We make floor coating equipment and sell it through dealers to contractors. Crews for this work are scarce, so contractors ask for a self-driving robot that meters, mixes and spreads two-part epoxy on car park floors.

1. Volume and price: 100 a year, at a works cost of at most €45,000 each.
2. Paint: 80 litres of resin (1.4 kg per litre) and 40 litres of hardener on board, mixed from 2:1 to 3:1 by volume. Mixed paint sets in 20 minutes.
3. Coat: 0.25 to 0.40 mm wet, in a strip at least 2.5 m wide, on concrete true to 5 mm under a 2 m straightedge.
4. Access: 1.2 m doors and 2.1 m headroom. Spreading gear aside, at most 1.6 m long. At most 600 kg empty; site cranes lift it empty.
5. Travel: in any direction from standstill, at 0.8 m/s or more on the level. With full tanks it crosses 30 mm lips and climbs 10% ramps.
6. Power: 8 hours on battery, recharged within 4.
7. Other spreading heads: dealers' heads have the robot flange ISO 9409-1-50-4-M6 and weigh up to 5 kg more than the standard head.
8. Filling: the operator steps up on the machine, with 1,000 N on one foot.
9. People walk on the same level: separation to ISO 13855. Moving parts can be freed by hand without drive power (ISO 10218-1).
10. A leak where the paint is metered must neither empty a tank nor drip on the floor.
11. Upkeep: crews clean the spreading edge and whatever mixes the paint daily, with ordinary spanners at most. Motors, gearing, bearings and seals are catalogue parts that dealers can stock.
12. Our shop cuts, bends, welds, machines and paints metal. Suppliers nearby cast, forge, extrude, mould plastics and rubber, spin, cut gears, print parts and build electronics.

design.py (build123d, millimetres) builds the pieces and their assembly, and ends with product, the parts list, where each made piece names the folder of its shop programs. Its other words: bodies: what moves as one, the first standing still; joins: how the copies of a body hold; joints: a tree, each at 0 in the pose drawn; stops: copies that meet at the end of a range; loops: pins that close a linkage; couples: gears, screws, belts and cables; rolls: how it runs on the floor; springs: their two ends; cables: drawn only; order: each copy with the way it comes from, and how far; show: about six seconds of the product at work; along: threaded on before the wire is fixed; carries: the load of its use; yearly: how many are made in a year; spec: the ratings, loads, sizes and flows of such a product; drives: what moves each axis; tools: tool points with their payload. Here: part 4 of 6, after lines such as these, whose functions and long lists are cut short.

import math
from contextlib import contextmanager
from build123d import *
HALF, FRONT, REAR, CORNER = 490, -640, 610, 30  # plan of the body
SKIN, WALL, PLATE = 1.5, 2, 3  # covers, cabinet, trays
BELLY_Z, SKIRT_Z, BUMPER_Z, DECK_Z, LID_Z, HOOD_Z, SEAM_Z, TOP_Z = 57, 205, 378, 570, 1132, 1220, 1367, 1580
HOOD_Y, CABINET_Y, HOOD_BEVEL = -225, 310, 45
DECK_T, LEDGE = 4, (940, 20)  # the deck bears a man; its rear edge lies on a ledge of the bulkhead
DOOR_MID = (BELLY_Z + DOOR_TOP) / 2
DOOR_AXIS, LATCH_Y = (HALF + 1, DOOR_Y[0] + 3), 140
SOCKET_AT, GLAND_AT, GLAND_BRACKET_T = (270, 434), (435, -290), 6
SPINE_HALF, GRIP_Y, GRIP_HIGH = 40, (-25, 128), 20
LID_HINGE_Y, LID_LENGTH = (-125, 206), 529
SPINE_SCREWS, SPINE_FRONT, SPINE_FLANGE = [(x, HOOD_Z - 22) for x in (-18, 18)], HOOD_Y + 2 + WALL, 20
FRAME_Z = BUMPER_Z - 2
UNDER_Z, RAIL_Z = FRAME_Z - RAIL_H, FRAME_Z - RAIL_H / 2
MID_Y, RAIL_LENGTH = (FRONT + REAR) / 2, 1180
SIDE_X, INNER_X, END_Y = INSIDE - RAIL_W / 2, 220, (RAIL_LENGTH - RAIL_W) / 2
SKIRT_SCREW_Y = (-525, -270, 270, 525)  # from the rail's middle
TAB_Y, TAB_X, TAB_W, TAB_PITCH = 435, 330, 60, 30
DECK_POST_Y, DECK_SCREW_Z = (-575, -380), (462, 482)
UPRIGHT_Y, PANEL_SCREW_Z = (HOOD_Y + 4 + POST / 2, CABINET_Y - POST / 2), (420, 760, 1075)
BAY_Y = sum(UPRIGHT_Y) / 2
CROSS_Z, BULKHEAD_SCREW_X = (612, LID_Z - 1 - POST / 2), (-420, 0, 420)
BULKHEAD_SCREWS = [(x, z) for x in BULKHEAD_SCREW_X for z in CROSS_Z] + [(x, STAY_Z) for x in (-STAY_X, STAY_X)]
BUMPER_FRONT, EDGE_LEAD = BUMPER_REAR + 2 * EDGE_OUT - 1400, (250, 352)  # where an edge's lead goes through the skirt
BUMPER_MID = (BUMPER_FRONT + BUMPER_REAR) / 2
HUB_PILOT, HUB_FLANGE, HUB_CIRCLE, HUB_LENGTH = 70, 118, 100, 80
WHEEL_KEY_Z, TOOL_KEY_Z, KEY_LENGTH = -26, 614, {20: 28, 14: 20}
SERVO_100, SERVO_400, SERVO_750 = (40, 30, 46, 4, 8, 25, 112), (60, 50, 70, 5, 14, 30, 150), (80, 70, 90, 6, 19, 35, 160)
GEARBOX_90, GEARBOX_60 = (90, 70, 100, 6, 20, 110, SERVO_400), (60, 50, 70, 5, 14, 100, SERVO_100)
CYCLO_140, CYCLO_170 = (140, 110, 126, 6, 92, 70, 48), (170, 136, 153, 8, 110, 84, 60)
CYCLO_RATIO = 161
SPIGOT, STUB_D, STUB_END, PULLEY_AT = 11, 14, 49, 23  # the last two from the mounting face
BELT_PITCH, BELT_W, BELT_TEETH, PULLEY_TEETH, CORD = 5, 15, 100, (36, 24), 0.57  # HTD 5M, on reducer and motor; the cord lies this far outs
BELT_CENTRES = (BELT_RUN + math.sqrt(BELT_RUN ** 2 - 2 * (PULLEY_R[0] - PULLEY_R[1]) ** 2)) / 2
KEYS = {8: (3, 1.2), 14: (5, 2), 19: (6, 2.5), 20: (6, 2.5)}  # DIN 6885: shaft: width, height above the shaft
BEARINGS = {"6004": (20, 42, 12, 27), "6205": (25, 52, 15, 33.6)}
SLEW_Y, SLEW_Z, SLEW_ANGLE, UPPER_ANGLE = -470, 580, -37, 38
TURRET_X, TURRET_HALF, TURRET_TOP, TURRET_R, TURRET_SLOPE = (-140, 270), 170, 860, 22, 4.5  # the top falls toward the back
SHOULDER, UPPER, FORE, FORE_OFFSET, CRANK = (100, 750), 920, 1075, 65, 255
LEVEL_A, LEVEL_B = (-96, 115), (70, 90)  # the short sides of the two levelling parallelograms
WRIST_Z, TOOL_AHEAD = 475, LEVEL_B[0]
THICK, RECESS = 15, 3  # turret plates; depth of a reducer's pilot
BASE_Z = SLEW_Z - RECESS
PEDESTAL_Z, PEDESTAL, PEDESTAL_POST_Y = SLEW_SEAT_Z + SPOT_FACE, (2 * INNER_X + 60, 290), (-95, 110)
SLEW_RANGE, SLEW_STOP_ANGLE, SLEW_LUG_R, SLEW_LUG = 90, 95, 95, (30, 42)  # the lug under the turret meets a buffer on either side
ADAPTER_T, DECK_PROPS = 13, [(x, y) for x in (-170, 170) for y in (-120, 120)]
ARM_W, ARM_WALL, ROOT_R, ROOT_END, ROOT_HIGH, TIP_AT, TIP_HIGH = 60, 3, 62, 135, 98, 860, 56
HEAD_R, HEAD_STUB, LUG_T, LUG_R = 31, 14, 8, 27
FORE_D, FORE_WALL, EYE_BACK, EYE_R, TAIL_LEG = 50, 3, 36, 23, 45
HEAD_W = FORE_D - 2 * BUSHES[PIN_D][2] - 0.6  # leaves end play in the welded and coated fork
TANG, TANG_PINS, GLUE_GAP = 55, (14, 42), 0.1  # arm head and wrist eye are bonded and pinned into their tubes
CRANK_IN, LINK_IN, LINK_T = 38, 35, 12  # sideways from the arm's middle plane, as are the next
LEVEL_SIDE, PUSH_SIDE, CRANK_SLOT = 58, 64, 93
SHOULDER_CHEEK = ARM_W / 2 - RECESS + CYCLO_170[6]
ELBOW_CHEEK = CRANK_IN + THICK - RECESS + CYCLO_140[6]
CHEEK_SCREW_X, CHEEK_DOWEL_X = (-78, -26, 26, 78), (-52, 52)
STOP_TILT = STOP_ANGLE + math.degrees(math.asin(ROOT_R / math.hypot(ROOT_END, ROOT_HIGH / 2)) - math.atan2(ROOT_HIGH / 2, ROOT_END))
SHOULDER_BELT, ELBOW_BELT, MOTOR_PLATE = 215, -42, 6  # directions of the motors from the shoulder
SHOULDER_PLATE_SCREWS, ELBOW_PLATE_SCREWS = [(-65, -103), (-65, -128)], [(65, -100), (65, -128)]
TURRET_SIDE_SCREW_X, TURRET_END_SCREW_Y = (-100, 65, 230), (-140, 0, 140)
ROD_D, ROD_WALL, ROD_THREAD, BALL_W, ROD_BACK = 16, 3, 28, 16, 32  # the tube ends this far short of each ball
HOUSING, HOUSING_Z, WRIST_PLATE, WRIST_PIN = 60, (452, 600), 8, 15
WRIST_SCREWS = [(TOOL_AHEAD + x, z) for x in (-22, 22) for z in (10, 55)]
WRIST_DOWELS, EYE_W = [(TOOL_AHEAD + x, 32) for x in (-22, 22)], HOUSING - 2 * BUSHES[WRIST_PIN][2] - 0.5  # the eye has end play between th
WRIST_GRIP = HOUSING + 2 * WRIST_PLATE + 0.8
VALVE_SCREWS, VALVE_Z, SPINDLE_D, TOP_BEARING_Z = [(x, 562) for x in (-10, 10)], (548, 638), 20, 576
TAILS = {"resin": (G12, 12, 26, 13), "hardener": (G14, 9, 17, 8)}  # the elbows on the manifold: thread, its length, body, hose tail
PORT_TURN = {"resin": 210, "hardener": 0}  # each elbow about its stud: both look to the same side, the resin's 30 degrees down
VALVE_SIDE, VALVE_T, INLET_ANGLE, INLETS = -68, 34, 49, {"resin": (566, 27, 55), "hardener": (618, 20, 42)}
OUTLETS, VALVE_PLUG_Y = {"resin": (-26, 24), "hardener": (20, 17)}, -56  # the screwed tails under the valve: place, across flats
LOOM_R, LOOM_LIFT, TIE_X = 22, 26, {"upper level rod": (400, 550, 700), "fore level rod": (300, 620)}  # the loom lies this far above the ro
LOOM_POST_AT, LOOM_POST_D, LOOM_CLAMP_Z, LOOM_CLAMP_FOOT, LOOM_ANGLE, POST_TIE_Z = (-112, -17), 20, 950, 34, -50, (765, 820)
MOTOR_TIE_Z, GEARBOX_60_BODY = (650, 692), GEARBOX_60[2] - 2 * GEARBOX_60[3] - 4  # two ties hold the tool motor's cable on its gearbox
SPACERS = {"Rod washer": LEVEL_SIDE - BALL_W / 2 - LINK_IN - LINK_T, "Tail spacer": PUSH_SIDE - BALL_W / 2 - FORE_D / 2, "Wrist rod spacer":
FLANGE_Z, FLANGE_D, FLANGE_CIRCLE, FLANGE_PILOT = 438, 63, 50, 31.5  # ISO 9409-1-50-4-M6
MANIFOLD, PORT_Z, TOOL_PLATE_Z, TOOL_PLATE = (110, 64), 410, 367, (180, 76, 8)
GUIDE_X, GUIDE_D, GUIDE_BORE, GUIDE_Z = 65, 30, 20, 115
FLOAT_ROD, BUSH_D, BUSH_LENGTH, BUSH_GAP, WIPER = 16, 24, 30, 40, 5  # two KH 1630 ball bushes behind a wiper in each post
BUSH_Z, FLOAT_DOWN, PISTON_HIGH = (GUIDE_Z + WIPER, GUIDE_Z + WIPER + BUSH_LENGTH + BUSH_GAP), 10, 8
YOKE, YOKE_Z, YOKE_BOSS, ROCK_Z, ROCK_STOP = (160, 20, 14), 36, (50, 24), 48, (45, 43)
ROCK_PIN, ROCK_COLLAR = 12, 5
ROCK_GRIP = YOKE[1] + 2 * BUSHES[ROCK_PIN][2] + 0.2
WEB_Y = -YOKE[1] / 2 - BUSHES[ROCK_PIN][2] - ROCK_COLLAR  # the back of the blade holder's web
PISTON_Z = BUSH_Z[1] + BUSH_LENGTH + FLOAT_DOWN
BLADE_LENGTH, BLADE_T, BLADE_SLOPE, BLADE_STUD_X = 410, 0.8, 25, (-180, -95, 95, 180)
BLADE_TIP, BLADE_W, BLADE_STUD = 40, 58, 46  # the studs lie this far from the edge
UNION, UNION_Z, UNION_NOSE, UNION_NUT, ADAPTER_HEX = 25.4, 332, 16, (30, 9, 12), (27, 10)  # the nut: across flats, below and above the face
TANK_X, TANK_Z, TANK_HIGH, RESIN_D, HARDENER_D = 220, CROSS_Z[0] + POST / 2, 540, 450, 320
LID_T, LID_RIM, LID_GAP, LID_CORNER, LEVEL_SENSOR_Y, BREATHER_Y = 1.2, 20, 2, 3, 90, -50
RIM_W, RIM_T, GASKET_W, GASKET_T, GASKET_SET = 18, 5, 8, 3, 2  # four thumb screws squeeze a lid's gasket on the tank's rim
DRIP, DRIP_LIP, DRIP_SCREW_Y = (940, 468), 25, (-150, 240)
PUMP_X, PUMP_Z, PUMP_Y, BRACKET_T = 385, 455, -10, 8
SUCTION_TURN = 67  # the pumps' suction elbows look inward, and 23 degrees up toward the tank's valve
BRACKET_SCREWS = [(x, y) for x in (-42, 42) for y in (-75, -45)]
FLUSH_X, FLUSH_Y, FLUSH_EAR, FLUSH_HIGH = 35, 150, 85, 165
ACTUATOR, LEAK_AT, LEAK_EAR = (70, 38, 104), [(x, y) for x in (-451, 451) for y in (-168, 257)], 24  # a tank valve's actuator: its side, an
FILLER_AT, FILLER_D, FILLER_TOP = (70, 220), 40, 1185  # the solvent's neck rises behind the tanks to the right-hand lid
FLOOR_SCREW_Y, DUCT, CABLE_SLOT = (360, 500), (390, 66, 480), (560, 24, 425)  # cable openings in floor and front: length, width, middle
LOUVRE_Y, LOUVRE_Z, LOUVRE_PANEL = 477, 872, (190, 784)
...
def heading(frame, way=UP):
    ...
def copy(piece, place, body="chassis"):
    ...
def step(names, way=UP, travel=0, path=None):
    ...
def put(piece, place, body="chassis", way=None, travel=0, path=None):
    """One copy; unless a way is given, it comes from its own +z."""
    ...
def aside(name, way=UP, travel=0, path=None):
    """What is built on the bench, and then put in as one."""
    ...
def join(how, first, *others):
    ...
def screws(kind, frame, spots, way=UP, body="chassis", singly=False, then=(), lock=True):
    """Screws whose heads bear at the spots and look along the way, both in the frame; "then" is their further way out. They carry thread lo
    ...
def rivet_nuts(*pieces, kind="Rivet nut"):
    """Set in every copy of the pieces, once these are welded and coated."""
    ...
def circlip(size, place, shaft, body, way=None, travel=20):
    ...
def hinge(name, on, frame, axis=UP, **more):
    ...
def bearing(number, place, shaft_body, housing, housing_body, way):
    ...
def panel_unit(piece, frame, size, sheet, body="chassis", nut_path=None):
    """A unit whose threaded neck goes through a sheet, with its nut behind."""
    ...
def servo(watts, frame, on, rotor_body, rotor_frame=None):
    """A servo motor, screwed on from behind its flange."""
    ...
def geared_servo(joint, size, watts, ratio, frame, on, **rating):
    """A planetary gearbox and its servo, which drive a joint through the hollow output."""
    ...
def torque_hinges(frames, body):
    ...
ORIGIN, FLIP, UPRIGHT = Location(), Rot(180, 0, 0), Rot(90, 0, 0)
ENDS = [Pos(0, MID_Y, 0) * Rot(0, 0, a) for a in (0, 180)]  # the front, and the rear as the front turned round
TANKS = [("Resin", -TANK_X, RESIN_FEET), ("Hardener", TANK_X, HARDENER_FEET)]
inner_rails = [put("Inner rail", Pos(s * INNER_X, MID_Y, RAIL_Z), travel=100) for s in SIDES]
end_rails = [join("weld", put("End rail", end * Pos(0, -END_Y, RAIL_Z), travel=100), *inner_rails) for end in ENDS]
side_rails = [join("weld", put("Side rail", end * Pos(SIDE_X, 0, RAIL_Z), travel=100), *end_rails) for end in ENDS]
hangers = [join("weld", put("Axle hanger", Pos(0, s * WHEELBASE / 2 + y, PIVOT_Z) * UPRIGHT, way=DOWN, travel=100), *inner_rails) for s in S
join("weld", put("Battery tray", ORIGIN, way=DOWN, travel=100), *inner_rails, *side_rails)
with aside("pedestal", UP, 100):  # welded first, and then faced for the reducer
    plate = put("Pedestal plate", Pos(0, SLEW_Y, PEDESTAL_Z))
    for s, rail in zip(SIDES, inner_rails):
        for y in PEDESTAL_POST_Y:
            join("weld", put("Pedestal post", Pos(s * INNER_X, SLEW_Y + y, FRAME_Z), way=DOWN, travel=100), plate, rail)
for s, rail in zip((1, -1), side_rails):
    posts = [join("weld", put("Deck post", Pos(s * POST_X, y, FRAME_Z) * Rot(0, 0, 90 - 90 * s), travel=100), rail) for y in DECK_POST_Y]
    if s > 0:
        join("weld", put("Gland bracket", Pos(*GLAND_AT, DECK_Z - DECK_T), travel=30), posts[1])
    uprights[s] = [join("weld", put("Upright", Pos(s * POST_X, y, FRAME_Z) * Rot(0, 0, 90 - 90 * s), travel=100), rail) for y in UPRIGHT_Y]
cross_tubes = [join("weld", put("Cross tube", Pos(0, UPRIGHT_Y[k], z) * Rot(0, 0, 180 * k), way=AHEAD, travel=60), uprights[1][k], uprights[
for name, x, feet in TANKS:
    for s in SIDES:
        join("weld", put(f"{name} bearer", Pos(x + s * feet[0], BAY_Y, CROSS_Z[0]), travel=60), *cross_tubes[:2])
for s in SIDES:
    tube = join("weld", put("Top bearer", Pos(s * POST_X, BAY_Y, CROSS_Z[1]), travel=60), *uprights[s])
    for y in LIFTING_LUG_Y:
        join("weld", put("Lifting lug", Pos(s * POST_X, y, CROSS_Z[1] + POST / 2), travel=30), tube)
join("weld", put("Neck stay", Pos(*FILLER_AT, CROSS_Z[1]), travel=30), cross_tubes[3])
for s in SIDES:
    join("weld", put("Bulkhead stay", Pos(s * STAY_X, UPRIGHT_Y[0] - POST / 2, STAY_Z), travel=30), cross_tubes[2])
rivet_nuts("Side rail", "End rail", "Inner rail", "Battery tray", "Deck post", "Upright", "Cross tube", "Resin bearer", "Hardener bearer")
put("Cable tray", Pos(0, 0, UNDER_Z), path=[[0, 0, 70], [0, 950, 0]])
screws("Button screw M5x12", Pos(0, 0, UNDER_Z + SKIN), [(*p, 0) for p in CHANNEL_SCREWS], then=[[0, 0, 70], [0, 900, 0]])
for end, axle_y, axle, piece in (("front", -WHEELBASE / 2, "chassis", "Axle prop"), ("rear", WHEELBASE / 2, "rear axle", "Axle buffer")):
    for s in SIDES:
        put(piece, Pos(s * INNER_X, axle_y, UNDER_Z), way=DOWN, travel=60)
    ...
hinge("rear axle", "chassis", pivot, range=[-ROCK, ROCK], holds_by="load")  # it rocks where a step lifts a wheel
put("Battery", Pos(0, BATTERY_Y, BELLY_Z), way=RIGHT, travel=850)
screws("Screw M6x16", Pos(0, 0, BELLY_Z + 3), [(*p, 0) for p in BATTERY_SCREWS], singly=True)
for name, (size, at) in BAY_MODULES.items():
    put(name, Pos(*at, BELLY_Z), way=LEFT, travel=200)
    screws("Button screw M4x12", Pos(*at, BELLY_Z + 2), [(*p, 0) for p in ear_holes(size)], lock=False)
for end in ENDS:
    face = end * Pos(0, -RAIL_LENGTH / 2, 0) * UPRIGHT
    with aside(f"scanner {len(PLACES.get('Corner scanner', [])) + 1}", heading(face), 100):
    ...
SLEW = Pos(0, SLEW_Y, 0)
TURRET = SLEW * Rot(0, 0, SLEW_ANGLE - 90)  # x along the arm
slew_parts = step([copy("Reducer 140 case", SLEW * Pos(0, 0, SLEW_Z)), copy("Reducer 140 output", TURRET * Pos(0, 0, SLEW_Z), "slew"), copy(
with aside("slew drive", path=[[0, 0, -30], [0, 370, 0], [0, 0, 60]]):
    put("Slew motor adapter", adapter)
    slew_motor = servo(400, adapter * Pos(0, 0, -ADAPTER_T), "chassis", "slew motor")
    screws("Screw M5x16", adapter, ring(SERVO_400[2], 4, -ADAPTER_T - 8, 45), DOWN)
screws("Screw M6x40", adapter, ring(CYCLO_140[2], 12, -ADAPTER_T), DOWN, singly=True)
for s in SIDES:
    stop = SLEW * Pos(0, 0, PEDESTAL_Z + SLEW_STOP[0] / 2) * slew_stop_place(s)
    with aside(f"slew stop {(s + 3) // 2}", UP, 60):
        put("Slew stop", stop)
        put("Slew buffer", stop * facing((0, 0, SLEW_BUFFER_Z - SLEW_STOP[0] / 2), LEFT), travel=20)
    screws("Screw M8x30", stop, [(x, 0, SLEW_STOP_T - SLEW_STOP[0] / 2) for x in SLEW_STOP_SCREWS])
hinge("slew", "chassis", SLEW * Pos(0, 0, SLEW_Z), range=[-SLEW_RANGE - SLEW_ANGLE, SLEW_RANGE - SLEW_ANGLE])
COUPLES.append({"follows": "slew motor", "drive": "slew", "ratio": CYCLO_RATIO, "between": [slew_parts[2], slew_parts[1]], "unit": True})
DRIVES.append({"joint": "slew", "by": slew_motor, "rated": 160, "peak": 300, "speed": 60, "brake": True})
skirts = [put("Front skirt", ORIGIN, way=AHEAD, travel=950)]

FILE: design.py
for s, side in zip(SIDES, ("left", "right")):
    door, body = Pos(s * DOOR_AXIS[0], DOOR_AXIS[1], DOOR_MID) * Rot(0, 90 - 90 * s, 0), side + " door"
    latch = door * Plane(origin=(-1, LATCH_Y - DOOR_AXIS[1], 0), x_dir=BACK, z_dir=RIGHT).location
    with aside(body, (s, 0, 0), 100):
        skin = put("Battery door", door, body)
        join("weld", step([copy("Door hinge fixed leaf", door), copy("Door hinge moving leaf", door, body)], (-s, 0, 0), 30)[1], skin)  # spot welded
        lock = panel_unit("Door latch body", latch, 22, SKIN, body)
        handle = put("Door latch handle", latch, side + " latch", travel=20)
        put("Door latch cam", latch, side + " latch", (-s, 0, 0), 12)
        screws("Button screw M4x8", latch, [(0, 0, -8.5)], DOWN, side + " latch")
    screws("Button screw M5x12", door, [(-24, -1.5, z) for z in (-80, 80)], BACK, then=[[-100 * s, 40, 0], [0, 0, 300]])
    hinge(body, "chassis", door, DOWN, range=[0, 178], after={side + " latch": 90}, holds_by="hand")
    hinge(side + " latch", body, latch, holds_by=[lock, handle])
skirts.append(put("Rear skirt", ORIGIN, way=BACK, travel=500))
for end, cover in zip(ENDS, skirts):
    join("snap", put("Grommet", end * Pos(EDGE_LEAD[0], FRONT - MID_Y, EDGE_LEAD[1]) * UPRIGHT, travel=10), cover)
for s in SIDES:
    screws("Button screw M5x12", ORIGIN, [(s * HALF, MID_Y + y, RAIL_Z) for y in SKIRT_SCREW_Y], (s, 0, 0))

# ---------------------------------------------------------------- pumps and bumper
TRAY_TOP = FRAME_Z + PLATE
FLUSH = Pos(FLUSH_X, FLUSH_Y, TRAY_TOP)
PUMPS = {name.lower() + " pump": Pos(math.copysign(PUMP_X, x), PUMP_Y, PUMP_Z) * UPRIGHT for name, x, _ in TANKS}
SUCTION_PORTS = {pump: frame * Pos(0, -20, 95) * FLIP * Rot(0, 0, math.copysign(SUCTION_TURN, -frame.position.X)) for pump, frame in PUMPS.items()}
with aside("pump tray", path=[[0, 0, 20], [1100, 0, 0]]):
    tray = put("Drip tray", Pos(0, BAY_Y, FRAME_Z))
    for s in SIDES:
        join("weld", put("Drip tray end", Pos(s * (DRIP[0] - PLATE) / 2, BAY_Y, FRAME_Z), way=(s, 0, 0), travel=20), tray)
    rivet_nuts("Drip tray", kind="Closed rivet nut")
    for (pump, frame), tail in zip(PUMPS.items(), ("Resin delivery tail", "Delivery tail")):
        put("Pump bracket", frame, way=UP, travel=60)
        screws("Screw M6x20", frame, [(x, TRAY_TOP + BRACKET_T - PUMP_Z, z) for x, z in BRACKET_SCREWS], BACK)
        step([copy("Gear pump", frame), copy("Gear pump shaft", frame, pump)], AHEAD, 60)
        screws("Screw M8x20", frame, ring(HUB_CIRCLE, 2, 12))
        hinge(pump, "chassis", frame)
        geared_servo(pump, 90, 400, 32, frame * Pos(0, 0, -BRACKET_T), "chassis", rated=38, peak=112, speed=562)
        put("Suction elbow", SUCTION_PORTS[pump], way=AHEAD, travel=20)
        put(tail, frame * Pos(0, 26, 95), travel=30)
        put("Pressure transmitter", frame * Pos(0, 50, 65) * Rot(-90, 0, 0), travel=30)
    put("Flush unit", FLUSH, travel=60)
    screws("Screw M6x16", FLUSH, [(s * FLUSH_EAR, 0, 3) for s in SIDES])
    for x, y in LEAK_AT:
        corner = Pos(x, y, TRAY_TOP) * Rot(0, 0, 90 + math.copysign(90, x))  # its ear looks inward, clear of the side rail
        put("Leak switch", corner, travel=30)
        screws("Screw M6x16", corner, [(LEAK_EAR, 0, 3)])
step([copy("Sealing washer", Pos(s * INNER_X, y, TRAY_TOP)) for s in SIDES for y in DRIP_SCREW_Y], UP, 30)
screws("Screw M6x16", Pos(0, 0, TRAY_TOP + 1), [(s * INNER_X, y, 0) for s in SIDES for y in DRIP_SCREW_Y])

BOWS = [Pos(0, BUMPER_MID, BUMPER_Z) * Rot(0, 0, a) for a in (180, 0)]
TABS = [("Side tab", Pos(s * SIDE_X, MID_Y + y * TAB_Y, FRAME_Z) * Rot(0, 0, 90 - 90 * s), y > 0) for s in SIDES for y in SIDES] + [("Rear tab", Pos(s * TAB_X, MID_Y + END_Y, FRAME_Z) * Rot(0, 0, 90), True) for s in SIDES]
with aside("bumper", UP, 900):
    bows = [put("Bumper bow", place, travel=50) for place in BOWS]
    join("weld", *bows)
    join("weld", put("Bumper plate", Pos(0, MID_Y - END_Y, FRAME_Z), way=BACK, travel=50), bows[0])
    for piece, place, rear in TABS:
        join("weld", put(piece, place, way=heading(place, LEFT), travel=30), bows[rear])
    for place, bow in zip(BOWS, bows):
        join("glue", put("Safety edge", place, way=heading(place, BACK), travel=720), bow)
screws("Screw M6x16", ORIGIN, [spot(place, (0, s * TAB_PITCH / 2, 4)) for _, place, _ in TABS for s in SIDES] + [(s * TAB_X + x, MID_Y - END_Y, FRAME_Z + 4) for s, x in TAB_HOLES])

# ---------------------------------------------------------------- tanks, TIG welded
OUTLET_Z = TANK_Z - 58  # the centre of the valve's ball
for (name, x, feet), bore in zip(TANKS, (RESIN_D, HARDENER_D)):
    tank, valve, body = Pos(x, BAY_Y, TANK_Z), Pos(x, BAY_Y, OUTLET_Z) * Rot(0, 0, 90), name.lower() + " valve"
    with aside(name.lower() + " tank", UP, 700):
        floor = put(f"{name} tank floor", tank)
        nipple = join("weld", put("Tank nipple", tank * Pos(0, 0, -37), travel=70), floor)  # flush with the floor, so that the tank drains
        shell = join("weld", put(f"{name} tank shell", tank * Pos(0, 0, PLATE), travel=60), floor)
        join("weld", put(f"{name} tank rim", tank * Pos(0, 0, PLATE + TANK_HIGH), travel=20), shell)
        join("press", put("Tank strainer", tank * Pos(0, 0, PLATE), travel=600), nipple)
        pair = step([copy("Ball valve body", valve), copy("Ball valve ball", valve, body)], DOWN, 20)
        put("Suction elbow", Pos(x, BAY_Y, OUTLET_Z - 37), way=DOWN, travel=20)
    hinge(body, "chassis", valve, RIGHT, range=[0, 90])
    DRIVES.append({"joint": body, "by": pair, "rated": 4, "peak": 6, "speed": 18})
    screws("Screw M6x16", tank, [(a * feet[0], b * feet[1], PLATE) for a in SIDES for b in SIDES], singly=True)
    lid = tank * Pos(0, 0, PLATE + TANK_HIGH + GASKET_SET)
    with aside(name.lower() + " lid", UP, 150):
        join("glue", put(f"{name} tank lid", lid), put(f"{name} lid gasket", lid * FLIP, travel=30))
        put("Lid knob", lid * Pos(0, 0, LID_T), travel=30)
        screws("Button screw M6x10", lid, [(0, 0, 0)], DOWN)
        panel_unit("Level sensor", lid * Pos(0, LEVEL_SENSOR_Y, LID_T), 18, LID_T)
        panel_unit("Lid breather", lid * Pos(0, BREATHER_Y, LID_T), 12, LID_T)
    step([copy("Thumb screw", lid * Pos(*p)) for p in lid_screws(bore, LID_T)], UP, 20)
filler_sleeve = join("press", put("Filler sleeve", Pos(*FILLER_AT, TRAY_TOP + FLUSH_HIGH), travel=30), "Flush unit-1")
filler = join("press", put("Filler neck", Pos(*FILLER_AT, TRAY_TOP + FLUSH_HIGH), travel=660), filler_sleeve)
join("press", put("Filler cap", Pos(*FILLER_AT, FILLER_TOP), travel=20), filler)

# ---------------------------------------------------------------- cabinet
DUCT_SEAL, SLOT_SEAL = Pos(0, DUCT[2], FRAME_Z + 4), Pos(0, CABINET_Y + WALL, CABLE_SLOT[2]) * Rot(-90, 0, 0)
with aside("cabinet", path=[[0, 0, 20], [0, 400, 0]]):
    floor = put("Cabinet floor", Pos(0, 0, FRAME_Z))
    shell = join("weld", put("Cabinet shell", ORIGIN, travel=50), floor)
    front = join("weld", put("Cabinet front", Pos(0, CABINET_Y, 0), way=AHEAD, travel=50), floor, shell)
    join("weld", put("Cabinet top", Pos(0, 0, SEAM_Z), travel=50), shell, front)
    rivet_nuts("Cabinet shell", "Cabinet top")
    join("glue", put("Duct seal", DUCT_SEAL, path=[[0, 0, 100], [0, 300, 0]]), floor)
    join("glue", put("Slot seal", SLOT_SEAL, path=[[0, 20, 0], [0, 0, 80], [0, 350, 0]]), front)
    for x, z in PANEL_FIXINGS:
        put("Plate standoff", facing((x, CABINET_Y + WALL, SERVICE_Z + z), BACK), travel=400)
    screws("Button screw M6x10", ORIGIN, [(x, CABINET_Y, SERVICE_Z + z) for x, z in PANEL_FIXINGS], AHEAD)
screws("Screw M6x16", Pos(0, 0, FRAME_Z + 4), [(s * INNER_X, y, 0) for s in SIDES for y in FLOOR_SCREW_Y])
for x in BULKHEAD_SCREW_X:
    screws("Button screw M5x12", ORIGIN, [(x, CABINET_Y + WALL, z) for z in CROSS_Z], BACK, then=[[-x / 4, 120, 0], [0, 250, 0]])

# ---------------------------------------------------------------- hood and deck
put("Bulkhead", Pos(0, HOOD_Y + 2, 0), travel=700)
screws("Button screw M5x12", ORIGIN, [(x, HOOD_Y + 2, z) for x, z in BULKHEAD_SCREWS], AHEAD)

for s, side in zip(SIDES, ("Left", "Right")):
    put(side + " panel", ORIGIN, path=[[0, 0, 20], [s * 100, 0, 0]])
    screws("Button screw M5x12", ORIGIN, [(s * HALF, y, z) for y in UPRIGHT_Y for z in PANEL_SCREW_Z], (s, 0, 0))
with aside("hood", path=[[0, 0, 50], [0, -600, 0]]):
    put("Hood spine", ORIGIN)
    rivet_nuts("Hood spine")
    for s, side in zip(SIDES, ("left", "right")):
        lid, body = Pos(0, sum(LID_HINGE_Y) / 2, 0) * Rot(0, 0, 90 - 90 * s), side + " lid"
        frames = [Pos(s * (SPINE_HALF + 1), y, HOOD_Z) * Rot(0, 0, 90 - 90 * s) for y in LID_HINGE_Y]
        with aside(body, UP, 150):
            put("Hood lid", lid, body)
            torque_hinges(frames, body)
            screws("Button screw M4x6", ORIGIN, [spot(frame, (x, y, -SKIN)) for frame in frames for x, y in HINGE_HOLES], DOWN, body)
        screws("Button screw M4x8", ORIGIN, [spot(frame, (-x, y, -PLATE)) for frame in frames for x, y in HINGE_HOLES], DOWN)
for y, way in ((HOOD_Y + 2, AHEAD), (CABINET_Y + WALL, BACK)):
    screws("Button screw M5x12", ORIGIN, [(x, y, z) for x, z in SPINE_SCREWS], way)
step([copy("Deck prop", SLEW * Pos(*p, PEDESTAL_Z)) for p in DECK_PROPS], UP, 60)
put("Deck top", Pos(0, 0, DECK_Z), travel=100)
panel_unit("Hose gland", Pos(*GLAND_AT, DECK_Z), 63, DECK_T + GLAND_BRACKET_T, nut_path=[[0, 0, -20], [120, 0, 0]])
screws("Button screw M6x50", SLEW, [(*p, DECK_Z) for p in DECK_PROPS])
with aside("deck front", path=[[0, 0, 12], [0, -520, 0]]):
    put("Deck wall", ORIGIN)
    panel_unit("Charging socket", Pos(SOCKET_AT[0], FRONT, SOCKET_AT[1]) * UPRIGHT, 48, SKIN)
for s in SIDES:
    screws("Button screw M5x12", ORIGIN, [(s * HALF, y, z) for y in DECK_POST_Y for z in DECK_SCREW_Z], (s, 0, 0))

# ---------------------------------------------------------------- switchgear and head
BACKPLATE = Plane(origin=(0, CABINET_Y + WALL + STANDOFF + PANEL_T, SERVICE_Z), x_dir=LEFT, z_dir=BACK).location
with aside("switchgear", BACK, 400):
    plate = put("Mounting plate", BACKPLATE)
    for name, (size, places) in MODULES.items():
        step([copy(name, BACKPLATE * Pos(*at)) for at in places], BACK, 150)
        screws("Button screw M4x8", BACKPLATE, [(at[0] + x, at[1] + y, 2) for at in places for x, y in ear_holes(size)], lock=False)
    board = BACKPLATE * Pos(*BOARD_AT)
    step([copy("Board standoff", board * Pos(*p)) for p in BOARD_HOLES], BACK, 20)
    put("Output board", board * Pos(0, 0, BOARD_LIFT), travel=150)
    screws("Screw M3x6", board, [(*p, BOARD_LIFT + BOARD[2]) for p in BOARD_HOLES], lock=False)
    join("glue", plate, *step([copy("Upright duct", BACKPLATE * Pos(s * TRUNK_X, 0)) for s in SIDES], BACK, 150))
    join("glue", plate, *step([copy("Cross duct", BACKPLATE * Pos(0, z) * Rot(0, 0, 90)) for z in TRUNK_ROWS], BACK, 150))
screws("Button screw M6x16", BACKPLATE, [(*p, 0) for p in PANEL_FIXINGS])

STOP_BUTTONS = {s: facing((s * (HALF - WALL - STOP_RECESS[2] + WALL), *STOP_AT), (s, 0, 0)) for s in SIDES}
FLAP_HINGES = [Pos(x, FLAP_Y - 2, TOP_Z) * Rot(0, 0, 90) for x in FLAP_HINGE_X]
with aside("head", UP, 300):
    head = put("Head shell", ORIGIN)
    for p in HEAD_SCREWS_FRONT:
        join("weld", put("Weld nut", Pos(*p, SEAM_Z + WALL), path=[[0, 0, 5], [0, 60, 0]]), head)
    for s in SIDES:
        side = join("weld", put("Head side", Pos(s * (HALF - WALL / 2), 0, 0), way=(s, 0, 0), travel=50), head)
        recess = Plane(origin=(s * (HALF - WALL - STOP_RECESS[2]), *STOP_AT), x_dir=BACK, z_dir=(s, 0, 0)).location
        join("weld", put("Stop recess", recess, way=(-s, 0, 0), travel=30), side)
    for s, side in zip(SIDES, ("Head side-1", "Head side-2")):
        join("snap", put("Lead block", Plane(origin=(s * HALF, *LEAD_IN_AT), x_dir=BACK, z_dir=(s, 0, 0)).location, travel=10), side)
    for s, side in zip(SIDES, ("left", "right")):
        button = STOP_BUTTONS[s] * Pos(0, 0, 1)
        put("Stop button disc", STOP_BUTTONS[s], travel=60)
        step([copy("Stop button body", button), copy("Stop button head", button, side + " stop")], (s, 0, 0), 100)
        put("Panel nut M22", STOP_BUTTONS[s] * Pos(0, 0, -WALL) * FLIP, travel=50)
        JOINTS.append({"name": side + " stop", "type": "slide", "on": "chassis", "moves": side + " stop", "at": spot(button), "axis": [-s, 0, 0], "range": [0, 5]})
    with aside("signal lamp", UP, 60):
        step([copy(piece, Pos(*LAMP_AT, TOP_Z)) for piece in ("Signal lamp stem", "Signal lamp lens")])
    put("Panel nut M22", Pos(*LAMP_AT, TOP_Z - WALL) * FLIP, path=[[0, 0, -20], [0, 60, 0]])
    panel_unit("Stub aerial", Pos(*STUB_AT, TOP_Z), 12, WALL, nut_path=[[0, 0, -20], [0, 60, 0]])
    for at in AERIALS_AT:
        panel_unit("Whip aerial", Pos(*at, TOP_Z), 12, WALL, nut_path=[[0, 0, -14], [150, 0, 0]])
    panel_unit("Navigation lidar", Pos(*LIDAR_AT, TOP_Z), 25, WALL)
    panel_unit("Camera", Pos(CAMERA_AT[0], CABINET_Y, CAMERA_AT[1]) * UPRIGHT, 40, WALL)
    for s in SIDES:  # one frees the wheels' brakes for towing, the other starts the robot
        panel_unit("Key switch", slope_plane() * Pos(s * KEY_X, 0, 0), 22, WALL)
    for axis, x in RELEASES.items():
        button, body = slope_plane() * Pos(x, 0, 0), axis + " release"
        step([copy("Release button body", button), copy("Release button cap", button, body)], heading(button), 60)
        put("Panel nut M22", button * Pos(0, 0, -WALL) * FLIP, travel=50)
        JOINTS.append({"name": body, "type": "slide", "on": "chassis", "moves": body, "at": spot(button), "axis": heading(button, DOWN), "range": [0, 3]})
    put("Touch panel", slope_plane(), travel=60)
    screws("Button screw M4x8", slope_plane(), [(*p, -WALL) for p in SCREEN_SCREWS], DOWN, lock=False)
    with aside("flap", UP, 300):
        flap = put("Screen flap", ORIGIN, "screen flap")
        for s in SIDES:
            join("weld", put("Flap cheek", Pos(s * (HALF - SKIN / 2), 0, 0), "screen flap", (s, 0, 0), 30), flap)
        torque_hinges(FLAP_HINGES, "screen flap")
        screws("Button screw M4x6", ORIGIN, [spot(frame, (x, y, -SKIN)) for frame in FLAP_HINGES for x, y in HINGE_HOLES], DOWN, "screen flap")
    screws("Button screw M4x6", ORIGIN, [spot(frame, (-x, y, -WALL)) for frame in FLAP_HINGES for x, y in HINGE_HOLES], DOWN)
screws("Button screw M5x12", ORIGIN, [(*p, SEAM_Z - PLATE) for p in HEAD_SCREWS_FRONT], DOWN, singly=True, then=[[0, 0, -140], [0, 145, 0]])
screws("Button screw M5x12", ORIGIN, [(*p, SEAM_Z + WALL) for p in HEAD_SCREWS_REAR])
FANS = {}  # the left one blows in low down, the right one out at the top
for s, side in zip(SIDES, ("left", "right")):
    louvres = Plane(origin=(s * HALF, LOUVRE_Y, LOUVRE_Z), x_dir=(0, s, 0), z_dir=(s, 0, 0)).location
    box, inward = louvres * Pos(0, 0, -FILTER_BOX[2]) * Rot(0, 0, 90 - 90 * s), (-s, 0, 0)
    FANS[s] = box * Pos(0, FAN_Z, 0)
    fan = FANS[s] * Pos(0, 0, -25) * FLIP if s > 0 else FANS[s]
    with aside(side + " vent", (s, 0, 0), 80):
        panel = put("Louvre panel", louvres)
        studs = step([copy("Weld stud M4x40", louvres * Pos(*p) * FLIP) for p in FILTER_STUDS], inward, 10)
        join("weld", panel, *studs)
        join("press", put("Filter mat", louvres * FLIP, travel=50), *studs)
        with aside(side + " fan box", inward, 50):
            put("Filter box", box)
            step([copy("Fan frame", fan), copy("Fan rotor", fan, side + " fan")], inward, 30)
            screws("Button screw M4x12", FANS[s], [(*p, SKIN) for p in fan_holes()], lock=False)
        step([copy("Knurled nut", box * Pos(*p) * FLIP) for p in FILTER_STUDS], inward, 20)
    screws("Button screw M4x10", louvres, [(*p, SKIN) for p in LOUVRE_SCREWS])
    hinge(side + " fan", "chassis", FANS[s])
put("Service panel", Pos(0, REAR, SERVICE_Z), way=BACK, travel=60)
screws("Button screw M4x10", Pos(0, REAR + SKIN, SERVICE_Z), [(x, 0, z) for x, z in SERVICE_SCREWS], BACK)

# ---------------------------------------------------------------- turret
ELBOW = polar(UPPER, UPPER_ANGLE, SHOULDER)
FORE_CHORD = math.hypot(FORE, FORE_OFFSET)
CHORD_ANGLE = math.degrees(math.asin((WRIST_Z - ELBOW[1]) / FORE_CHORD))
FORE_ANGLE = CHORD_ANGLE - math.degrees(math.atan2(FORE_OFFSET, FORE))
CRANK_ANGLE, WRIST = FORE_ANGLE + 180, polar(FORE_CHORD, CHORD_ANGLE, ELBOW)


def link(point, angle=0, side=0):
    """A frame in the arm's plane; its z lies along the pins, toward the levelling rods."""
    return TURRET * Pos(point[0], 0, point[1]) * UPRIGHT * Rot(0, 0, angle) * Pos(0, 0, side)


def beside(point, offset):
    return point[0] + offset[0], point[1] + offset[1]


def station(at, bearing, climb, twist=0):
    """A place on a free stretch of the loom, which runs along its x."""
    return Pos(*at) * Rot(0, 0, bearing) * Rot(0, -climb, 0) * Rot(twist, 0, 0)


PINS, AGAINST_PINS = heading(link(SHOULDER)), heading(link(SHOULDER), DOWN)
base, LOOM_POST = TURRET * Pos(0, 0, BASE_Z), TURRET * Pos(*LOOM_POST_AT) * Rot(0, 0, LOOM_ANGLE)
LOOM_CLAMP = LOOM_POST * Pos(0, 0, LOOM_CLAMP_Z)  # the loom runs along its x
LOOM_BOW, LOOM_ARCH = station((420, -610, 830), -156, 58, -75), station((275, -410, 995), 141, 6, -30)  # the arch bows out over the deck, and so has length for the whole slew
LOOM_SLACK = TURRET * station((50, -165, 1020), 5, 20)  # and a bow beside the shoulder pays out as the arm comes down
with aside("turret", UP, 100):
    plate = put("Turret base", base, "slew")
    for p in cheek_feet(CHEEK_DOWEL_X, THICK - 10):
        join("press", put("Dowel" if p[0] < SHOULDER[0] else "Diamond pin", base * Pos(*p), "slew", travel=30), plate)
    put("Shoulder cheek", link(SHOULDER, 0, SHOULDER_CHEEK), "slew", UP, 50)
    put("Elbow cheek", link(SHOULDER, 0, -ELBOW_CHEEK - THICK), "slew", UP, 50)
    with aside("arm stop", UP, 260):
        put("Stop post", link((0, 0)), "slew")
        put("Arm buffer", link(stop_seat(), STOP_TILT) * Rot(-90, 0, 0), "slew", travel=30)
    screws("Screw M8x20", base, base_screws(8), DOWN, "slew")
    put("Slew lug", base * Pos(SLEW_LUG_R, 0, 0), "slew", DOWN, 20)
    screws("Screw M12x35", base, [(SLEW_LUG_R, 0, THICK)], UP, "slew")
screws("Screw M8x25", base, ring(CYCLO_140[5], 8, THICK), UP, "slew")


def arm_reducer(joint, size, reducer, s, cheek, angle, belt_angle):
    """A reducer, set into its cheek from inside; s is the side that the cheek stands on."""
    def frame(turn):
        return link(SHOULDER, turn, s * (cheek - reducer[6])) * (FLIP if s > 0 else ORIGIN)
    parts = step([copy(f"Reducer {size} case", frame(0), "slew"), copy(f"Reducer {size} output", frame(angle), joint), copy(f"Reducer {size} input", frame(belt_angle), joint + " input")],
                 path=[heading(frame(0), (0, 0, STUB_END + 2)), [0, 0, 300]])
    screws(f"Screw M{reducer[3]}x30", frame(0), ring(reducer[2], 12, -reducer[6] - THICK), DOWN, "slew")
    hinge(joint + " input", "slew", link(SHOULDER, 0, s * cheek))
    COUPLES.append({"follows": joint + " input", "drive": joint, "ratio": CYCLO_RATIO, "between": [parts[2], parts[1]], "unit": True})


def belt_drive(joint, plate, watts, size, s, cheek, angle, plate_screws, **rating):
    def frame(point, turn, out):
        return link(point, turn, s * (cheek + out)) * (ORIGIN if s > 0 else FLIP)
    centre, rotor, outward = polar(BELT_CENTRES, angle, SHOULDER), joint + " motor", PINS if s > 0 else AGAINST_PINS
    case = link(centre, 0, s * (cheek + THICK)) * (ORIGIN if s > 0 else Rot(0, 180, 0))
    with aside(joint + " motor unit", path=[[2 * v for v in outward], heading(TURRET, (math.copysign(70, centre[0] - SHOULDER[0]), 0, 0)), [0, 0, 20]]):
        put(plate, link(SHOULDER, 0, s * (cheek + THICK) - MOTOR_PLATE * (s < 0)), "slew")
        motor = servo(watts, case, "slew", rotor, frame(centre, angle, THICK))
        screws(f"Screw M{size[3]}x14", case, ring(size[2], 4, -8, 45), DOWN, "slew")
    screws("Screw M8x20", link(SHOULDER, 0, s * (cheek + THICK + MOTOR_PLATE)), [(*p, 0) for p in plate_screws], (0, 0, s), "slew")
    pulleys = []
    for teeth, (point, bore, body) in zip(PULLEY_TEETH, ((SHOULDER, STUB_D, joint + " input"), (centre, size[4], rotor))):
        pulleys.append(put(f"Pulley {teeth} bore {bore}", frame(point, angle, PULLEY_AT), body, travel=40))
        put("Set screw" + LOCK, frame(point, angle, PULLEY_AT) * facing((bore / 2 + KEYS[bore][1] + 6, 0, 4), RIGHT), body, travel=26)
    STEPS[-1].append({"put": [belt := copy("Timing belt", link(SHOULDER, angle, s * (cheek + PULLEY_AT + 18)), "slew")], "in_place": "wound"})  # slipped over the pulleys, and tightened at the plate's slots
    COUPLES.append({"follows": rotor, "drive": joint + " input", "between": pulleys, "belt": belt})
    DRIVES.append({"joint": joint, "by": motor, "brake": True, **rating})


def rod(piece, start, angle, length, side, body, ends, way):
    """A link rod with its rod ends; their balls are clamped to the two bodies named in ends."""
    frame = link(start, angle, side) * Plane(origin=(0, 0, 0), x_dir=BACK, z_dir=RIGHT).location
    with aside(body, way, 60):
        tube = put(piece, frame, body)
        for end, ball_body in zip((frame * FLIP, frame * Pos(0, 0, length)), ends):
            with aside(f"{body} end at the {ball_body}", heading(end), 40):
                step([copy("Rod end", end, body), copy("Rod end ball", end, ball_body)])
                put("Jam nut", end * Pos(0, 0, -ROD_BACK), body, heading(end, DOWN), 40)
    hinge(body, ends[0], link(start, 0, side))
    RODS[body] = link(start, angle, side)
    for x in TIE_X.get(body, ()):
        STEPS[-1].append({"put": [join("tie", copy("Cable tie", RODS[body] * Pos(x, 0, 0) * Rot(0, 90, 0), body), tube)], "in_place": "tied"})
    LOOPS.append({"between": [body, ends[1]], "at": spot(frame, (0, 0, length)), "axis": PINS})


arm_reducer("crank", 140, CYCLO_140, -1, ELBOW_CHEEK, CRANK_ANGLE, ELBOW_BELT)
crank = link(SHOULDER, CRANK_ANGLE, -CRANK_IN - THICK)
put("Crank", crank, "crank", path=[heading(crank, (0, 0, 10)), [0, 0, 300]])
screws("Screw M8x20", crank, ring(CYCLO_140[5], 8, THICK - 4), UP, "crank")
arm_reducer("shoulder", 170, CYCLO_170, 1, SHOULDER_CHEEK, UPPER_ANGLE, SHOULDER_BELT)
hinge("crank", "slew", crank, range=[round(a - CRANK_ANGLE, 1) for a in (95, 160)])  # the controller also keeps it 30 to 145 degrees ahead of the upper arm

# ---------------------------------------------------------------- arm, TIG welded
def end_fitting(piece, frame, body, tubes, back, across, bush, width):
    """A finished eye: its tang is bonded and pinned into the coated tube, and a bush is pressed in from each side."""
    eye = join("glue", put(piece, frame, body, heading(frame, RIGHT), TANG + 10), *tubes)
    join("press", eye, *step([copy(f"Spring pin 6x{across}", frame * Pos(-back - x, 0, 0), body) for x in TANG_PINS], PINS, across + 10))
    for turn in (ORIGIN, FLIP):
        join("press", put(bush, frame * turn * Pos(0, 0, width / 2), body, travel=30), eye)


upper, head = link(SHOULDER, UPPER_ANGLE), link(ELBOW, UPPER_ANGLE)
with aside("upper arm", path=[heading(upper, (0, 0, -RECESS - 0.5)), heading(upper, (400, 0, 0))]):
    shells = [put("Arm shell", upper * turn, "shoulder", travel=50) for turn in (ORIGIN, FLIP)]
    join("weld", *shells)
    join("weld", put("Arm root", upper, "shoulder", heading(upper, LEFT), 50), *shells)
    end_fitting("Arm head", head, "shoulder", shells, UPPER - TIP_AT, ARM_W, "Pivot bush", HEAD_W)
screws("Screw M10x90", upper, ring(CYCLO_170[5], 8, SHOULDER_CHEEK + SPIGOT), UP, "shoulder")
hinge("shoulder", "slew", upper, range=[15 - UPPER_ANGLE, 90 - UPPER_ANGLE])
belt_drive("shoulder", "Shoulder motor plate", 750, SERVO_750, 1, SHOULDER_CHEEK, SHOULDER_BELT, SHOULDER_PLATE_SCREWS, rated=430, peak=600, speed=30)
belt_drive("crank", "Elbow motor plate", 400, SERVO_400, -1, ELBOW_CHEEK, ELBOW_BELT, ELBOW_PLATE_SCREWS, rated=230, peak=300, speed=30)

for piece, x, way, travel in (("Turret front", TURRET_X[1] - WALL, RIGHT, 30), ("Turret back", TURRET_X[0], LEFT, 15)):
    put(piece, TURRET * Pos(x, 0, 0), "slew", heading(TURRET, way), travel)
    screws("Button screw M5x12", TURRET, [(x + WALL * (way == RIGHT), y, BASE_Z + THICK / 2 + 2) for y in TURRET_END_SCREW_Y], way, "slew")
for s, piece in zip(SIDES, ("Shoulder cover", "Elbow cover")):
    put(piece, TURRET, "slew", UP, 300)
    screws("Button screw M5x12", TURRET, [(x, s * TURRET_HALF, BASE_Z + THICK / 2 + 2) for x in TURRET_SIDE_SCREW_X], (0, s, 0), "slew")
put("Post stud" + LOCK, LOOM_POST * Pos(0, 0, BASE_Z + 31), "slew", travel=300)
put("Loom post", LOOM_POST * Pos(0, 0, BASE_Z + THICK), "slew", travel=300)
put("Loom clamp", LOOM_CLAMP, "slew", travel=20)
STEPS[-1].append({"put": [join("tie", copy("Post tie", LOOM_POST * Pos(0, 0, z), "slew"), "Loom post-1") for z in POST_TIE_Z], "in_place": "tied"})
STEPS[-1].append({"put": [copy("Loom tie", LOOM_ARCH * Plane.YZ.location)], "in_place": "tied"})

fore, wrist_eye = link(ELBOW, FORE_ANGLE), link(WRIST, FORE_ANGLE)
with aside("forearm", heading(fore, BACK), 150):
    corner = fore * Pos(-CRANK, FORE_OFFSET, 0)
    tube = put("Forearm tube", corner, "elbow")
    leg = join("weld", put("Tail leg", corner * Rot(0, 0, -90) * FLIP, "elbow", heading(fore, AHEAD), 60), tube)
    join("weld", put("Tail block", fore * Pos(-CRANK, 0, 0), "elbow", heading(fore, AHEAD), 60), leg)
    lugs = [join("weld", put("Elbow lug", fore * Pos(0, 0, side), "elbow", heading(fore, AHEAD), 100), tube) for side in (-FORE_D / 2 - LUG_T, FORE_D / 2)]
    end_fitting("Wrist eye", wrist_eye, "elbow", [tube], EYE_BACK, FORE_D, "Wrist bush", EYE_W)
pin = join("press", put("Elbow pin", fore * Pos(0, 0, -FORE_D / 2 - LUG_T), "elbow", AGAINST_PINS, 100), lugs[0])
hinge("elbow", "shoulder", fore)
with aside("levelling link", PINS, 40):
    plate = put("Elbow link", link(ELBOW, 0, LINK_IN), "link")
    join("press", put("Link bush", link(ELBOW, 0, LINK_IN) * FLIP, "link", travel=30), plate)
circlip(25, fore * Pos(0, 0, LINK_IN + LINK_T + 1), pin, "elbow")
hinge("link", "elbow", link(ELBOW, 0, LINK_IN))

# ---------------------------------------------------------------- wrist
TOOL = TURRET * Pos(WRIST[0] + TOOL_AHEAD, 0, 0)
wrist, VALVE, VALVE_X = link(WRIST), TOOL * Plane(origin=(HOUSING / 2, 0, 0), x_dir=BACK, z_dir=RIGHT).location, (HOUSING + VALVE_T) / 2
INLET_PORTS = {part: TOOL * Pos(VALVE_X, VALVE_SIDE, z) * UPRIGHT * Rot(0, 0, 180 - INLET_ANGLE) for part, (z, *_) in INLETS.items()}
OUTLET_PORTS = {part: TOOL * Pos(VALVE_X, y, VALVE_Z[0]) * FLIP * Rot(0, 0, 30) for part, (y, _) in OUTLETS.items()}
with aside("wrist", heading(wrist, RIGHT), 150):
    housing = put("Spindle housing", TOOL, "wrist")
    rings = [bearing("6004", TOOL * Pos(0, 0, z), "tool turn", housing, "wrist", way) for z, way in ((HOUSING_Z[0], DOWN), (TOP_BEARING_Z, UP))]
    spindle = join("press", put("Spindle", TOOL, "tool turn", DOWN, 200), *rings)
    circlip(20, TOOL * Pos(0, 0, TOP_BEARING_Z + BEARINGS["6004"][2]), spindle, "tool turn", travel=60)
    put("Spindle key", TOOL * Pos(GEARBOX_60[4] / 2 + KEYS[14][1], 0, TOOL_KEY_Z), "tool turn", heading(TOOL, RIGHT), 60)
    hinge("tool turn", "wrist", TOOL * Pos(0, 0, HOUSING_Z[1]) * FLIP, range=[-180, 180])  # mastered with the manifold's side parallel to the wrist plates
    geared_servo("tool turn", 60, 100, 50, TOOL * Pos(0, 0, HOUSING_Z[1]) * FLIP, "wrist", rated=15, peak=40, speed=120)
    for s in SIDES:
        for piece, p in zip(("Dowel", "Diamond pin"), WRIST_DOWELS):
            join("press", put(piece, wrist * Pos(*p) * (ORIGIN if s > 0 else FLIP) * Pos(0, 0, HOUSING / 2 - 12), "wrist", travel=30), housing)
        put("Wrist plate", wrist * Pos(0, 0, s * HOUSING / 2 - WRIST_PLATE * (s < 0)), "wrist", heading(wrist, (0, 0, s)), 30)
        screws("Screw M5x16", wrist, [(*p, s * (HOUSING / 2 + WRIST_PLATE)) for p in WRIST_SCREWS], (0, 0, s), "wrist")
    with aside("valve block", heading(VALVE), 60):
        put("Dispensing valve", VALVE, "wrist")
        for part, port in OUTLET_PORTS.items():
            put(f"{part.title()} outlet tail", port, "wrist", travel=30)
    screws("Screw M5x40", VALVE, [(*p, VALVE_T) for p in VALVE_SCREWS], UP, "wrist")
    STEPS[-1].append({"put": [join("tie", copy("Motor tie", TOOL * Pos(0, 0, z) * Rot(0, 0, 180), "wrist"), "Gearbox 60 case-1") for z in MOTOR_TIE_Z], "in_place": "tied"})
pin = join("press", put("Wrist pin", wrist * Pos(0, 0, -HOUSING / 2 - WRIST_PLATE), "wrist", AGAINST_PINS, 100), "Wrist plate-1")
circlip(15, wrist * Pos(0, 0, WRIST_GRIP - HOUSING / 2 - WRIST_PLATE), pin, "wrist")
hinge("wrist", "elbow", wrist)

# ---------------------------------------------------------------- rods
CRANK_PIN, TAIL_PIN = polar(CRANK, CRANK_ANGLE, SHOULDER), polar(CRANK, CRANK_ANGLE, ELBOW)
rod("Upper rod", CRANK_PIN, UPPER_ANGLE, UPPER, -PUSH_SIDE, "push rod", ("crank", "elbow"), AGAINST_PINS)
rod("Upper rod", beside(SHOULDER, LEVEL_A), UPPER_ANGLE, UPPER, LEVEL_SIDE, "upper level rod", ("slew", "link"), heading(upper, BACK))
rod("Fore rod", beside(ELBOW, LEVEL_B), CHORD_ANGLE, FORE_CHORD, LEVEL_SIDE, "fore level rod", ("link", "wrist"), PINS)
for point, side, piece, length, body in ((CRANK_PIN, -PUSH_SIDE, "Rod washer", 35, "crank"), (TAIL_PIN, -PUSH_SIDE, "Tail spacer", 70, "elbow"), (beside(ELBOW, LEVEL_A), LEVEL_SIDE, "Rod washer", 35, "link"),
                                         (beside(ELBOW, LEVEL_B), LEVEL_SIDE, "Rod washer", 35, "link"), (beside(WRIST, LEVEL_B), LEVEL_SIDE, "Wrist rod spacer", 55, "wrist")):
    ball = link(point, 0, side) * (ORIGIN if side > 0 else FLIP)
    put(piece, ball * Pos(0, 0, -BALL_W / 2 - SPACERS[piece]), body, UP, 60)
    put("Rod washer", ball * Pos(0, 0, BALL_W / 2), body, UP, 60)  # keeps the rod end on its pin
    screws(f"Screw M12x{length}", ball, [(0, 0, BALL_W / 2 + SPACERS["Rod washer"])], UP, body)
anchor = link(beside(SHOULDER, LEVEL_A), 0, LEVEL_SIDE)
put("Anchor spacer", anchor * Pos(0, 0, BALL_W / 2), "slew", UP, 60)
screws("Screw M12x70", anchor, [(0, 0, SHOULDER_CHEEK + THICK - LEVEL_SIDE)], UP, "slew", lock=False)
put("Lock nut", anchor * FLIP * Pos(0, 0, BALL_W / 2), "slew", travel=25)
for part, port in INLET_PORTS.items():
    put(f"{part.title()} inlet elbow", port, "wrist", travel=30)

# ---------------------------------------------------------------- tool
with aside("tool", DOWN, 60):
    plate = put("Tool plate", TOOL * Pos(0, 0, TOOL_PLATE_Z), "tool turn")
    guides = [TOOL * Pos(s * GUIDE_X, 0, 0) for s in SIDES]
    posts = [join("weld", put("Guide post", guide, "tool turn", DOWN, 50), plate) for guide in guides]
    for k, (guide, post) in enumerate(zip(guides, posts)):
        put("Float spring", guide * Pos(0, 0, PISTON_Z + PISTON_HIGH), "tool turn", DOWN, 280)
        with aside(f"plunger {k + 1}", DOWN, 140):
            put("Float rod", guide, "float")
            wiper = put("Rod wiper", guide * Pos(0, 0, GUIDE_Z), "tool turn", travel=130)
            lower = put("Guide bush", guide * Pos(0, 0, BUSH_Z[0]), "tool turn", travel=130)
            put("Bush spacer", guide * Pos(0, 0, BUSH_Z[0] + BUSH_LENGTH), "tool turn", travel=100)
            join("press", post, wiper, lower, put("Guide bush", guide * Pos(0, 0, BUSH_Z[1]), "tool turn", travel=60))
            put("Float piston", guide * Pos(0, 0, PISTON_Z), "float", travel=30)
            screws("Screw M6x20", guide, [(0, 0, PISTON_Z + PISTON_HIGH)], UP, "float")
    manifold = put("Manifold", TOOL, "tool turn", travel=80)
    join("press", put("Diamond pin", TOOL * Pos(FLANGE_CIRCLE / 2, 0, FLANGE_Z - 12), "tool turn", travel=30), manifold)
    PORTS = {part: TOOL * Plane(origin=(s * MANIFOLD[0] / 2, 0, PORT_Z), x_dir=(0, s, 0), z_dir=(s, 0, 0)).location * Rot(0, 0, PORT_TURN[part]) for s, part in zip((1, -1), TAILS)}
    for piece, port in zip(("Resin manifold tail", "Manifold tail"), PORTS.values()):
        put(piece, port, "tool turn", travel=30)
screws("Screw M6x80", TOOL, ring(FLANGE_CIRCLE, 4, TOOL_PLATE_Z, 45), DOWN, "tool turn")
put("Mixer adapter", TOOL, "tool turn", DOWN, 40)
step([copy(piece, TOOL, "tool turn") for piece in ("Static mixer", "Mixer union nut")], path=[[0, 0, -UNION_NOSE], heading(TOOL, (0, -100, 0))])
rock = TOOL * Pos(0, 0, ROCK_Z) * UPRIGHT  # its z looks the way that the blade goes
with aside("yoke", DOWN, 30):
    yoke = put("Tool yoke", rock, "float")
    for turn in (ORIGIN, FLIP):
        join("press", put("Rock bush", rock * turn * Pos(0, 0, YOKE[1] / 2), "float", travel=20), yoke)
    join("press", put("Dowel", rock * Pos(ROCK_STOP[0], ROCK_STOP[1] - ROCK_Z, 0), "float", travel=20), yoke)
screws("Screw M6x25", TOOL, [(s * GUIDE_X, 0, YOKE_Z) for s in SIDES], DOWN, "float")
with aside("trowel", heading(rock), 80):  # it comes off for washing at one thumb screw, and the blade at four knurled nuts
    blade = TOOL * blade_plane()
    join("weld", put("Clamp strip", blade, "blade rock"), *step([copy("Weld stud M4x12", blade * Pos(x, -BLADE_STUD), "blade rock") for x in BLADE_STUD_X], heading(blade), 10))
    put("Blade", blade, "blade rock", travel=30)
    put("Blade holder", TOOL, "blade rock", heading(blade), 30)
    step([copy("Knurled nut", blade * Pos(x, -BLADE_STUD, BLADE_T + PLATE), "blade rock") for x in BLADE_STUD_X], heading(blade), 30)
    put("Rock pin", rock * Pos(0, 0, -WEB_Y - ROCK_COLLAR) * FLIP, "blade rock", travel=60)
    screws("Button screw M6x10", rock, [(0, 0, PLATE - WEB_Y)], UP, "blade rock")
put("Thumb screw", rock * FLIP * Pos(0, 0, WEB_Y + ROCK_COLLAR + ROCK_GRIP), "blade rock", travel=20)
FLOAT_UP = GUIDE_Z - YOKE_Z - YOKE[2]
JOINTS.append({"name": "float", "type": "slide", "on": "tool turn", "moves": "float", "at": spot(TOOL, (0, 0, GUIDE_Z)), "axis": [0, 0, 1], "range": [-FLOAT_DOWN, FLOAT_UP], "after": {"shoulder": 5}, "holds_by": "load"})
hinge("blade rock", "float", rock, range=[-3.8, 3.8], after={"shoulder": 5}, holds_by="load")


# 48 V: battery, 100 A continuous and 200 A peak; 25 mm2 cores through the 125 A fuse, the isolator and the contactor to the plus block; minus straight to its block.
#   Each of the ten servo drives (20 A, 60 A peak) has its own 4 mm2 pair and a 25 A fuse in the block.
#   The 50 A charging socket ends by 2 x 6 mm2 on the battery's 40 A charge port. The plug bridges two pilot pairs, each with a two-core lead of its own:
#   the first goes to the battery's pilot input, and makes that port live; the second opens the safety relay. The battery reports its charge, current and heat to the computer by CAN.
# 24 V: converter, 15 A, fed ahead of the contactor through the 16 A control fuse: computer, router, arm controller, safety relay, output board, and the drives' logic and brakes.
# Each motor has one hybrid cable to its own drive, with power, brake and encoder cores; the drives have the brake outputs.
# The safety relay takes both stop buttons, both keys, the contact edges all round the bumper, and the paired safety outputs of the two scanners at opposite corners.
#   It brakes every axis, and then drops the contactor, the drives' torque, the paint valves and the flush pump. With the towing key it frees the wheels' brakes, and nothing else.
#   It picks the scanners' fields by the drives' safe speed and position. While the arm works, at 0.3 m/s at most, the field is a circle of 4.2 m round the slew's axis, less a window that follows the tool:
#   2.3 m of reach, 1.12 m for a scan plane 190 high, 1.6 m/s for 0.37 s and 0.1 m of error (ISO 13855). It drives at 1 m/s at most in any direction, and only with the arm drawn in; it then guards 1.3 m from the bumper: 0.64 m of arm and blade, 0.3 m to stop, the rest for a foot and for error.
#   Wheels and aprons hide a wedge on each flank, 0.1 m deep at most, which is reached only through a field. So a field that was broken must be reset by hand, and the first 0.1 m sideways or round is crept at 0.1 m/s:
#   the contact edge then stops the robot in 7 mm of its 12 mm of overtravel.
#   It feeds the two tank valves only while the robot is coating and the four leak switches in the drip tray, whose contacts lie in series, are dry. Without supply they shut by themselves.
# Four buttons under the screen's flap free the arm's brakes without drive power (ISO 10218-1). Each bridges its drive's 24 V to that drive's release input for as long as it is held;
#   the drive keeps the windings shorted meanwhile, so that the arm can be pushed by hand and sinks only slowly.
# The output board switches valves and flush pump through that relay, lamp and fans directly, and reads the level and pressure sensors.
#   Above 14 bar the controller slows both pumps and the sweep together, so that the mix holds. It also reads the solvent canister's float switches.
# Lidar, the scanners' data, camera, aerials and touch panel hang on the computer and the router; obstacle and inertial sensors on the computer's CAN bus.
# Only the red and black pairs are single cores; any other cable is drawn as one line, and a hose ends at the tip of its tail, without its crimped ferrule but at the valve's inlets
CABLES, CHANNEL_Z, SLOT_WAY_Z, WIRING_Y, RISER_Y = [], UNDER_Z + 12, CABLE_SLOT[2], 490, 500
TRUNK_Y, ORANGE = BACKPLATE.position.Y + 14, "#e07a1c rubber"


def laid(corners, d, body="chassis", frame=ORIGIN):
    """The points of a cable that runs straight from corner to corner, and round each at three and a half diameters."""
    corners = [Vector(*spot(frame, p)) for p in corners]
    ways = [(b - a).normalized() for a, b in zip(corners, corners[1:])]
    points = [(corners[0], ways[0])]
    for corner, a, b in zip(corners[1:], ways, ways[1:]):
        reach = 3.5 * d * math.tan(math.radians(a.get_angle(b)) / 2)
        points += [(corner - a * reach, a), (corner + b * reach, b)] if reach > 0.5 else []
    points.append((corners[-1], ways[-1]))
    points = [p for p, q in zip(points, points[1:]) if (q[0] - p[0]).dot(p[1]) > 1] + points[-1:]
    return [[body, [round(v, 1) for v in p], [round(v, 3) for v in way]] for p, way in points]


def free(body, frame, *points):
    """Points of a cable that hangs in a curve, each with its direction."""
    return [[body, [round(v, 1) for v in spot(frame, p)], [round(v, 3) for v in Vector(*heading(frame, way)).normalized()]] for p, way in points]


def cable(d, *runs, finish="black rubber"):
    CABLES.append({"d": d, "finish": finish, "through": [point for run in runs for point in run]})
